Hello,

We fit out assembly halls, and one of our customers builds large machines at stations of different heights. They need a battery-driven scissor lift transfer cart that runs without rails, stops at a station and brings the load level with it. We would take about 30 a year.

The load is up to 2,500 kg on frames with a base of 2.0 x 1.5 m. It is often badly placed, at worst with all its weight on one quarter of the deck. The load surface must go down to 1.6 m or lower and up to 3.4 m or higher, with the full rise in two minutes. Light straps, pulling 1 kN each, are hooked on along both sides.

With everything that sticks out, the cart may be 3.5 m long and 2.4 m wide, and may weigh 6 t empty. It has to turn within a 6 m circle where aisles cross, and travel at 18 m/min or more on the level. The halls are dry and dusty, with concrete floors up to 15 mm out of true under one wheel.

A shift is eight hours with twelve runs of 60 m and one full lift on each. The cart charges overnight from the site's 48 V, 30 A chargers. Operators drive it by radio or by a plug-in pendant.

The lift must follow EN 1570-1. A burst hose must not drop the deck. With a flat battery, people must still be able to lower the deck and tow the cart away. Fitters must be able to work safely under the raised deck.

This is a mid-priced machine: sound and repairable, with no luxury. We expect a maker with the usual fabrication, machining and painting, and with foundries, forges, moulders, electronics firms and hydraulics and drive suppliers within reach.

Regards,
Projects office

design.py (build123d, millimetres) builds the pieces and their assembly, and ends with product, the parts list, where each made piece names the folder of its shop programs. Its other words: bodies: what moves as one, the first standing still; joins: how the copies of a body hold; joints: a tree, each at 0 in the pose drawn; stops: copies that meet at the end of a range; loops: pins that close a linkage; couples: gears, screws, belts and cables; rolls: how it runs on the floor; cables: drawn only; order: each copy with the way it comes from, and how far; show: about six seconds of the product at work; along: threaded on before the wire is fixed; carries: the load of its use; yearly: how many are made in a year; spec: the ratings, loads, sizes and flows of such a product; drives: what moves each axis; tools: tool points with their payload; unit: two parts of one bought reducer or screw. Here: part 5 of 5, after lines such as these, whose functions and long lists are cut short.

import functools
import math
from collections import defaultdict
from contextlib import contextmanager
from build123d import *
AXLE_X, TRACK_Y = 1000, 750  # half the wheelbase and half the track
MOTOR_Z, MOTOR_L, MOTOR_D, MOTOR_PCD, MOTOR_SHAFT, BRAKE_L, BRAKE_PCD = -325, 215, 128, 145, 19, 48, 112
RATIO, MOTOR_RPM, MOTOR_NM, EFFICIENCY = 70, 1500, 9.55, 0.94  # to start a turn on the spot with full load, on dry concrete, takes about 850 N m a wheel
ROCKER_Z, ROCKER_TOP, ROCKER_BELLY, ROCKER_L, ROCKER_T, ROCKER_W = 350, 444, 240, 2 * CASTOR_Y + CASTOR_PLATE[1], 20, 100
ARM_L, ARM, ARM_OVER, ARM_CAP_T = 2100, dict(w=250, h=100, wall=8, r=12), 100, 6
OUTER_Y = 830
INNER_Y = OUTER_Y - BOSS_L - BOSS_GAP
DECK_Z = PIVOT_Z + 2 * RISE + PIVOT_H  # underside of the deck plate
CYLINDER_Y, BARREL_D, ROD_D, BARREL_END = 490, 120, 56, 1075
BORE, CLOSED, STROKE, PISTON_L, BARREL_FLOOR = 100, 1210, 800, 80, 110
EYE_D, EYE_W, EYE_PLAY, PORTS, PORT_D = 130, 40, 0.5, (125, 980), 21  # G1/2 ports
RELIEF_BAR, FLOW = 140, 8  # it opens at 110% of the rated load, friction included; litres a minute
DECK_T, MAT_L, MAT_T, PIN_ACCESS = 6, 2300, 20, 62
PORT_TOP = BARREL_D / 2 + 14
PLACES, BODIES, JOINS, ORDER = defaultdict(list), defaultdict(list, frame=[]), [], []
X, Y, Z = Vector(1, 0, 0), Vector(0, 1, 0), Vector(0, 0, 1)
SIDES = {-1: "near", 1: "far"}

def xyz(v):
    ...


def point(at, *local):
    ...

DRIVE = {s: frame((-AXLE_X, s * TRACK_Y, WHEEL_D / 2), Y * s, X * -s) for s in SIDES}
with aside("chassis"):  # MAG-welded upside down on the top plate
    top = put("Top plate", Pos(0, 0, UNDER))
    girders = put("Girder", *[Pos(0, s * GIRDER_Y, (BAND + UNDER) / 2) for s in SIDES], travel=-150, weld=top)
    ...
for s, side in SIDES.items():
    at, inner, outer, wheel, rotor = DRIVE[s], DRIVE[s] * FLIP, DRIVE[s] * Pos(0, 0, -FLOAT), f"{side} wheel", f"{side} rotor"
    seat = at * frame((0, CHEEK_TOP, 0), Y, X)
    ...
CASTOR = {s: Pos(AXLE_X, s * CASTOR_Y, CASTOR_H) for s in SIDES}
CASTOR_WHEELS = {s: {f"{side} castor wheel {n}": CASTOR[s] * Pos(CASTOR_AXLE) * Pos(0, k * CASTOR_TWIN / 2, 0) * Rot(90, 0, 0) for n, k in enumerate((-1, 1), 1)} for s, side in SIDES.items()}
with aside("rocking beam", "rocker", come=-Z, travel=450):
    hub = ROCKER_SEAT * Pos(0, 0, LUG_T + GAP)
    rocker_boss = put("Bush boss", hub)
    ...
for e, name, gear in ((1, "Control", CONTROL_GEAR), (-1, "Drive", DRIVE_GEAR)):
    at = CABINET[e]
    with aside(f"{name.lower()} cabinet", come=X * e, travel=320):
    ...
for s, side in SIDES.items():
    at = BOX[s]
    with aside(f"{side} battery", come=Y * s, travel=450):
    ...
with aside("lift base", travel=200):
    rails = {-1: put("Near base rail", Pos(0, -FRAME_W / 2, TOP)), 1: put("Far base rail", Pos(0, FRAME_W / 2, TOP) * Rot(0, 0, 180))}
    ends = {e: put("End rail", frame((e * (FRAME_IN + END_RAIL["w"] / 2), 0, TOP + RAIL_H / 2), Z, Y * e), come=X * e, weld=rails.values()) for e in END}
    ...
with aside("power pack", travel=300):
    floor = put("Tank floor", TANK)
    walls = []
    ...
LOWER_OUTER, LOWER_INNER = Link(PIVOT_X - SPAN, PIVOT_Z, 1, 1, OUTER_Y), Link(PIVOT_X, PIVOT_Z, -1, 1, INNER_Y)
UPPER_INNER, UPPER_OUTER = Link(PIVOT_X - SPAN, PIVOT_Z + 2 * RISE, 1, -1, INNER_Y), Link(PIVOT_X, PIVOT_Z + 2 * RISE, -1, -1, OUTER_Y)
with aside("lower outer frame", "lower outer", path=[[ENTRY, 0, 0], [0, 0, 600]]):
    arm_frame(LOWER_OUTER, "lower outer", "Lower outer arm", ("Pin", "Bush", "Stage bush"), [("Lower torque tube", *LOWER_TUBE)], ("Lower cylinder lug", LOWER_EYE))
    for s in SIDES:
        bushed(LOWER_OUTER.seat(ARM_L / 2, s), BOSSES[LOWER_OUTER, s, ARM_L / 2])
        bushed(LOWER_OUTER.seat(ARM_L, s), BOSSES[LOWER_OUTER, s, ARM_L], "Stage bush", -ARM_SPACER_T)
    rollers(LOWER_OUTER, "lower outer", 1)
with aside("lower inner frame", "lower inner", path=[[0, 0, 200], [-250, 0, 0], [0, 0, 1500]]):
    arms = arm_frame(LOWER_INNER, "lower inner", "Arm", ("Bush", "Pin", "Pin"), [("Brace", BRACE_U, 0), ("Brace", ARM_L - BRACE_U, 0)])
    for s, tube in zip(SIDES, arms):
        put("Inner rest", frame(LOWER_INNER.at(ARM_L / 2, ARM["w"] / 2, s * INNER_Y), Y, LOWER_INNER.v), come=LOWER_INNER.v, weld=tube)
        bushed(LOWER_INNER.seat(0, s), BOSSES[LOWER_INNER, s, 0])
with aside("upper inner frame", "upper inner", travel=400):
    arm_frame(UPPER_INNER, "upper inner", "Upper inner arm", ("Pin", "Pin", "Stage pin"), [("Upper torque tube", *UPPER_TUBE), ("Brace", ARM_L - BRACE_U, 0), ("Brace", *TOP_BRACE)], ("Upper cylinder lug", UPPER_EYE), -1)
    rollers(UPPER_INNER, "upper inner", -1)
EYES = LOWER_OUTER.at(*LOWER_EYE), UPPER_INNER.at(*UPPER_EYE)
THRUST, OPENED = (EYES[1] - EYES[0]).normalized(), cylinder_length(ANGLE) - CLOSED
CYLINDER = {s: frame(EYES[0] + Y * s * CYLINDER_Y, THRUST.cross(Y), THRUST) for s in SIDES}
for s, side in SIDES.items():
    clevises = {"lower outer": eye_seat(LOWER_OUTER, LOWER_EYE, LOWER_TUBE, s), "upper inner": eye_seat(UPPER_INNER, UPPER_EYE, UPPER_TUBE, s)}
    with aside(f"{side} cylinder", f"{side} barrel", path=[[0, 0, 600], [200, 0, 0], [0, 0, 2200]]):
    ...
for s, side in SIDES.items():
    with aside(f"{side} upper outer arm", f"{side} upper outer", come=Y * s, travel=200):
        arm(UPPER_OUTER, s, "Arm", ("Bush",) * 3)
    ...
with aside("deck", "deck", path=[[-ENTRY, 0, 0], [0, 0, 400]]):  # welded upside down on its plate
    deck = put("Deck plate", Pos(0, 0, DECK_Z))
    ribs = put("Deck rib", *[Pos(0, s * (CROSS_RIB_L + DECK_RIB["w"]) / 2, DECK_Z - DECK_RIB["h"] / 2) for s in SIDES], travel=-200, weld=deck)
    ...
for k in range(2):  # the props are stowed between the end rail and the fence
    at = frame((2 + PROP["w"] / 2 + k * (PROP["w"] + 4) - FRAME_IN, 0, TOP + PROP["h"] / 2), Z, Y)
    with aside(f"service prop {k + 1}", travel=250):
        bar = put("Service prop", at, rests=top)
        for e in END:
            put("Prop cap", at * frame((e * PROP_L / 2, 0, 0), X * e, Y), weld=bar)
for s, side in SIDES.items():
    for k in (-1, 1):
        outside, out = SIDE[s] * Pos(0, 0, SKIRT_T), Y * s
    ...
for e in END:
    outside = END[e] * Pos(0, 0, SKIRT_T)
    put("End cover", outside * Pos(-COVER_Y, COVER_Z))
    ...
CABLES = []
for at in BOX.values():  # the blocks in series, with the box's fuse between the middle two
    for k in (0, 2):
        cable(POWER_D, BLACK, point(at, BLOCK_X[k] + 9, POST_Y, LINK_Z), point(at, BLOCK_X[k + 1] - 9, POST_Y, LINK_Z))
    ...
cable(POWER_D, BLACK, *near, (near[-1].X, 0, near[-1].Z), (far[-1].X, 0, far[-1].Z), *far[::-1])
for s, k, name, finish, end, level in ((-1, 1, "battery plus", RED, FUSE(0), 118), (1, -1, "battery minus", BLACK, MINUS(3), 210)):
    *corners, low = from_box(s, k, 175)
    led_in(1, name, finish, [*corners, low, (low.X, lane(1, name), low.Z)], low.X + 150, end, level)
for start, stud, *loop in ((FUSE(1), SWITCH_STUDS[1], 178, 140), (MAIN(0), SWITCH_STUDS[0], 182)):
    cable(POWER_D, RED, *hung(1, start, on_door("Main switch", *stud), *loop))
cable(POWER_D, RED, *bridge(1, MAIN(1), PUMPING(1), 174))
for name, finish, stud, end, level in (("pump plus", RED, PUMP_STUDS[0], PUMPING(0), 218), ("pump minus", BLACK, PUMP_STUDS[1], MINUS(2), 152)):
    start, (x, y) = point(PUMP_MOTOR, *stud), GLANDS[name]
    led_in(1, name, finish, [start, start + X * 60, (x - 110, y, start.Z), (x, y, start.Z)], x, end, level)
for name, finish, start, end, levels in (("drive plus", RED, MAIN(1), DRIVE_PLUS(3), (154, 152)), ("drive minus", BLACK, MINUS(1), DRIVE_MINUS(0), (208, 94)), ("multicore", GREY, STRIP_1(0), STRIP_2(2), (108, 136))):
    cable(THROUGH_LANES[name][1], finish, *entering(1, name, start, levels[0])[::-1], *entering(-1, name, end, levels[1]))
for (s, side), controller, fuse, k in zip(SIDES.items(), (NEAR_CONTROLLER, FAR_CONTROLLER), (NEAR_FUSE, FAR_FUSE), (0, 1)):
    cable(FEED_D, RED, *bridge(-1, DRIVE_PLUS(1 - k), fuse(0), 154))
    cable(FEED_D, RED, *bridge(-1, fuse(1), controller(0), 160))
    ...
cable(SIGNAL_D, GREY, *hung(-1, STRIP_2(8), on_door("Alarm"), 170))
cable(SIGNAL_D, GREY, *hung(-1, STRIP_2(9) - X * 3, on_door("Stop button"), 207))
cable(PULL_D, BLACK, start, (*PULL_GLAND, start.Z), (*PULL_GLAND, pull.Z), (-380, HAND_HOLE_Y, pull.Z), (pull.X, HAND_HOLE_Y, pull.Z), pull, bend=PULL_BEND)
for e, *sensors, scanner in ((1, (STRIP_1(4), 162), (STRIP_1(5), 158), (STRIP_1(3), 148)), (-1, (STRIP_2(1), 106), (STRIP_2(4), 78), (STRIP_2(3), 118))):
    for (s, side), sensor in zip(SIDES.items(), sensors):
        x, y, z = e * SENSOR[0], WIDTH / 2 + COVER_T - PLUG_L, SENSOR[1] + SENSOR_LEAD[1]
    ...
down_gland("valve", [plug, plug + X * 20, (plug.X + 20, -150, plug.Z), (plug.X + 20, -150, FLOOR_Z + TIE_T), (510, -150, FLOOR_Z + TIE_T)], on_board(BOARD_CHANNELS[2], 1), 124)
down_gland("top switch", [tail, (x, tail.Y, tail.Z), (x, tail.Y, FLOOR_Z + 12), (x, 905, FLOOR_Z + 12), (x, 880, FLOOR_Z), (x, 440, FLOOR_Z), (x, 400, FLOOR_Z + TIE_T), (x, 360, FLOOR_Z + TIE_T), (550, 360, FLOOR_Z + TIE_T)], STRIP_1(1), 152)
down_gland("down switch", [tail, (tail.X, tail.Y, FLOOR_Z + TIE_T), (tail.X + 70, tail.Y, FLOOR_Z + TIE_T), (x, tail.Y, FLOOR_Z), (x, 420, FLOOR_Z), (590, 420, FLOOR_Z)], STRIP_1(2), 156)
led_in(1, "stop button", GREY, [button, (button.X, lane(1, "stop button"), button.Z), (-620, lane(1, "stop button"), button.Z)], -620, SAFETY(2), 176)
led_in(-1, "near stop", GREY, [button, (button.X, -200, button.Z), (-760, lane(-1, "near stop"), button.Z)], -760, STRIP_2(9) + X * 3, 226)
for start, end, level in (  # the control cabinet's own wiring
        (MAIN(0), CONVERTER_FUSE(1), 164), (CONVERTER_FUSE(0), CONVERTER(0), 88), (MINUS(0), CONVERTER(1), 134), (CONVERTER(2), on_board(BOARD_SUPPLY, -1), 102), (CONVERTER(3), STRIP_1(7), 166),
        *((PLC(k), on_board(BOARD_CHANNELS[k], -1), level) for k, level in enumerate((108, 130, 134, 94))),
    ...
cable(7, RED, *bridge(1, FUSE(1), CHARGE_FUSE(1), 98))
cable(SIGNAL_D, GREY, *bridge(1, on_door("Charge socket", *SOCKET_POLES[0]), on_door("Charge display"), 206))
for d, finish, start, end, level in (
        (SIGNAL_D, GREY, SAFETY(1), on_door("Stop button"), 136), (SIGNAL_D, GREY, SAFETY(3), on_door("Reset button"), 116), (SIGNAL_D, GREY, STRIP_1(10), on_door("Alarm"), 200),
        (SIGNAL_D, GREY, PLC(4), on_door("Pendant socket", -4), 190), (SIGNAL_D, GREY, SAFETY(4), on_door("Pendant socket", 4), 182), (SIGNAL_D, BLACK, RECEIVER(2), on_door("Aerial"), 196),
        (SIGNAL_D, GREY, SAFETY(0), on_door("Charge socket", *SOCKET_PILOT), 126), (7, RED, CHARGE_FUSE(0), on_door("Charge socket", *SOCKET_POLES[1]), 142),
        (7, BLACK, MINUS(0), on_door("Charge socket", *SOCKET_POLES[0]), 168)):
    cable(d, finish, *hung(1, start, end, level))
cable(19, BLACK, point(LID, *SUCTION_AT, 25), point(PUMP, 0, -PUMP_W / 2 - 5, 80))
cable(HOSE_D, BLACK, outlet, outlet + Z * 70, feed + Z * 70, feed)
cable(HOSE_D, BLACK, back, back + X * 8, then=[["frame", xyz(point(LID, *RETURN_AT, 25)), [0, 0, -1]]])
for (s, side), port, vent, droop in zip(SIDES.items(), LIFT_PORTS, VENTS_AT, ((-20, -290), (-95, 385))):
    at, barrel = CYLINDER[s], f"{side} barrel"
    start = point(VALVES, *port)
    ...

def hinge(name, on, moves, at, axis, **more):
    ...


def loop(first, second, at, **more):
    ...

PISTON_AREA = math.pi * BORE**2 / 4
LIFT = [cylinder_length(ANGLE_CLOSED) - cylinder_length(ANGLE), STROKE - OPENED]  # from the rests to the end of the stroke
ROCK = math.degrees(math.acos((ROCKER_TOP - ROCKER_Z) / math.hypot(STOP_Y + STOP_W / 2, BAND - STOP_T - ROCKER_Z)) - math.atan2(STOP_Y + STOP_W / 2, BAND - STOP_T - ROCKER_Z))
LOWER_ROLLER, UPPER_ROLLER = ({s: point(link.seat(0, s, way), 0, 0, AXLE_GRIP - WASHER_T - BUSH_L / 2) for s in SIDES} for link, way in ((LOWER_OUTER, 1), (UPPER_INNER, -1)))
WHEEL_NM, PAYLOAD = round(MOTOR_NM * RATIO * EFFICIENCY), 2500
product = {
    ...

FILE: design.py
    "joints": [
        *[joint for s, side in SIDES.items() for joint in (
            hinge(f"{side} wheel", "frame", f"{side} wheel", DRIVE[s].position, Y),
            hinge(f"{side} rotor", "frame", f"{side} rotor", point(DRIVE[s], 0, 0, MOTOR_Z - MOTOR_L / 2), Y))],
        hinge("rocker", "frame", "rocker", (AXLE_X, 0, ROCKER_Z), X, range=[-ROCK, ROCK]),  # it follows an uneven floor
        *[joint for s, side in SIDES.items() for joint in (
            hinge(f"{side} swivel", "rocker", f"{side} castor", point(CASTOR[s], 0, 0, -45), Z),
            *(hinge(name, f"{side} castor", name, at.position, Y) for name, at in CASTOR_WHEELS[s].items()))],
        hinge("base pivot", "frame", "lower inner", LOWER_INNER.at(0, 0, -INNER_Y), Y),
        hinge("lower centre", "lower inner", "lower outer", LOWER_INNER.at(ARM_L / 2, 0, -OUTER_Y), -Y),
        hinge("stage", "lower outer", "upper inner", LOWER_OUTER.at(ARM_L, 0, -OUTER_Y), Y),
        *[hinge(f"{side} upper centre", "upper inner", f"{side} upper outer", UPPER_INNER.at(ARM_L / 2, 0, s * OUTER_Y), -Y) for s, side in SIDES.items()],
        hinge("deck pivot", "near upper outer", "deck", UPPER_OUTER.at(0, 0, -OUTER_Y), Y),
        *[joint for s, side in SIDES.items() for joint in (
            hinge(f"{side} lower roller", "lower outer", f"{side} lower roller", LOWER_ROLLER[s], Y),
            hinge(f"{side} upper roller", "upper inner", f"{side} upper roller", UPPER_ROLLER[s], Y),
            hinge(f"{side} cylinder eye", "lower outer", f"{side} barrel", CYLINDER[s].position, Y),
            {"name": f"{side} lift", "type": "slide", "on": f"{side} barrel", "moves": f"{side} rod", "at": xyz(point(CYLINDER[s], BARREL_END, 0, 0)), "axis": xyz(THRUST), "range": LIFT})],
    ],
    "loops": [
        *[loop("frame", f"{side} lower roller", LOWER_ROLLER[s], type="slot", along=[1, 0, 0]) for s, side in SIDES.items()],
        *[loop("deck", f"{side} upper roller", UPPER_ROLLER[s], type="slot", along=[1, 0, 0]) for s, side in SIDES.items()],
        loop("far upper outer", "deck", UPPER_OUTER.at(0, 0, OUTER_Y)),
        *[loop("lower inner", f"{side} upper outer", UPPER_OUTER.at(ARM_L, 0, s * OUTER_Y)) for s, side in SIDES.items()],
        *[loop(f"{side} rod", "upper inner", EYES[1] + Y * s * CYLINDER_Y) for s, side in SIDES.items()],
    ],
    "couples": [{"follows": f"{side} rotor", "drive": f"{side} wheel", "ratio": RATIO, "between": [f"Reducer input-{n}", f"Reducer output-{n}"], "unit": True} for n, side in enumerate(SIDES.values(), 1)],
    "stops": [
        {"joint": "rocker", "at": ROCK, "between": ["Rocker plate-1", "Rocker stop-2"]},
        {"joint": "rocker", "at": -ROCK, "between": ["Rocker plate-1", "Rocker stop-1"]},
        *[stop for n, side in enumerate(SIDES.values(), 1) for stop in (
            {"joint": f"{side} lift", "at": LIFT[0], "between": [f"Upper inner arm-{n}", f"Inner rest-{n}"]},
            {"joint": f"{side} lift", "at": LIFT[1], "between": [f"Cylinder rod-{n}", f"Cylinder barrel-{n}"]})],
    ],
    # The cylinders have no brake: the manifold's check valve and its shut lowering valve hold the deck
    "drives": [drive for n, side in enumerate(SIDES.values(), 1) for drive in (
        {"joint": f"{side} wheel", "by": [f"Motor stator-{n}", f"Motor rotor-{n}"], "rated": WHEEL_NM, "peak": 2 * WHEEL_NM, "speed": round(MOTOR_RPM * 6 / RATIO), "brake": True},
        {"joint": f"{side} lift", "by": [f"Cylinder barrel-{n}", f"Cylinder rod-{n}"], "rated": round(PISTON_AREA * RELIEF_BAR / 10), "peak": round(PISTON_AREA * RELIEF_BAR / 10), "speed": round(FLOW * 1e6 / 60 / 2 / PISTON_AREA, 1), "brake": True})],
    "tools": [{"on": "Deck mat-1", "at": [0, 0, DECK_Z + DECK_T + MAT_T], "payload_kg": PAYLOAD}],
    "carries": [{"on": ["Deck plate-1"], "newtons": round(PAYLOAD * 9.81)}],
    "rolls": {"along": [1, 0, 0], "wheels": [*([f"{side} wheel", f"Wheel tread-{n}"] for n, side in enumerate(SIDES.values(), 1)),
                                             *([name, f"Castor wheel-{n}"] for n, name in enumerate([*CASTOR_WHEELS[-1], *CASTOR_WHEELS[1]], 1))]},

    # Rails. 48 V, 160 A: eight blocks in series, with a 200 A fuse and a plug in each box: minus bar > far box > link > near box > main fuse > main switch > main contactor, on 35 mm2; the minus bar takes all returns.
    #   Pump motor, 80 A: main contactor > pump contactor > 35 mm2 pair through the top plate. The PLC never runs pump and wheels together.
    #   Wheel motors, 40 A and 80 A peak each: 25 mm2 pair > drive cabinet's bars > 80 A fuse > controller > orange 3 x 10 mm2; Hall sensors by the grey five-core.
    #   Charging socket, 30 A: main fuse > 50 A fuse, on 10 mm2. The charge display hangs on the socket, so that it reads with the main switch off.
    # 24 V, 10 A: converter, fed ahead of the main contactor by a 30 A fuse on 4 mm2 > relay board, and terminal strip > PLC, safety relay, receiver and sensors. Grey and thin black cables have two cores or more.
    #   Safety relay: its two channels run through all four stop buttons and the switches of both brakes' release levers (those wired to the drive cabinet by the strips and the multicore), the charging socket's pilot contacts and the radio's stop relays, whose place the pendant's stop button takes when it is plugged in.
    #     It closes only on the reset button, and only if the main contactor's mirror contact shows it open. Its signal contact goes to the PLC, which drops all commands at a stop.
    #     Its first contact, in series with a PLC output, holds the main contactor, 0.4 A; its second feeds relays 2 to 4 on the board, 3.7 A.
    #   Relay 1, ahead of the safety relay: both alarms, 0.25 A. Relay 2: pump contactor, 0.4 A. Relay 3: lowering valve, 0.8 A. Relay 4: both brakes, 2.5 A, by the terminal strips.
    #   PLC inputs: top and down switch, two scanners, four corner sensors and the release switches' NO contacts by the strips, receiver, pendant socket and safety relay. Its CAN runs in the 11 mm multicore to both controllers.
    #   The receiver's coaxial lead goes to the aerial outside the door.
    # Without power: three pulls on the far side work the hand lowering valve and the two brakes' release levers by Bowden cables.
    #   While either brake is freed for towing the safety relay can't be reset, so the cart neither drives nor lifts, and the PLC sounds the alarms.
    # Oil, 8 L/min, 132 bar at the pump to lift the rated load off the rests, relief at 140: strainer > pump > manifold > two hoses > burst valves; manifold > return pipe; a vent line runs from each rod end to the tank.
    "cables": CABLES,
    "order": ORDER,
    "show": [
        {"move": {"near lift": LIFT[0]}, "seconds": 1.5},
        {"move": {"roll": 1500}, "seconds": 1.5},
        {"move": {"roll": 1000, "near swivel": 180, "far swivel": -180}, "seconds": 1},
        {"move": {"near lift": LIFT[1]}, "seconds": 2},
    ],
    "spec": {
        "grams": 5_000_000,
        "volts": 48,
        "flows": [{"of": "oil", "bar": RELIEF_BAR, "in": xyz(point(at, PORTS[0], 0, PORT_TOP + 36)), "out": xyz(point(at, PORTS[0], 0, BORE / 4)), "bore": 6} for at in CYLINDER.values()],
    },
}
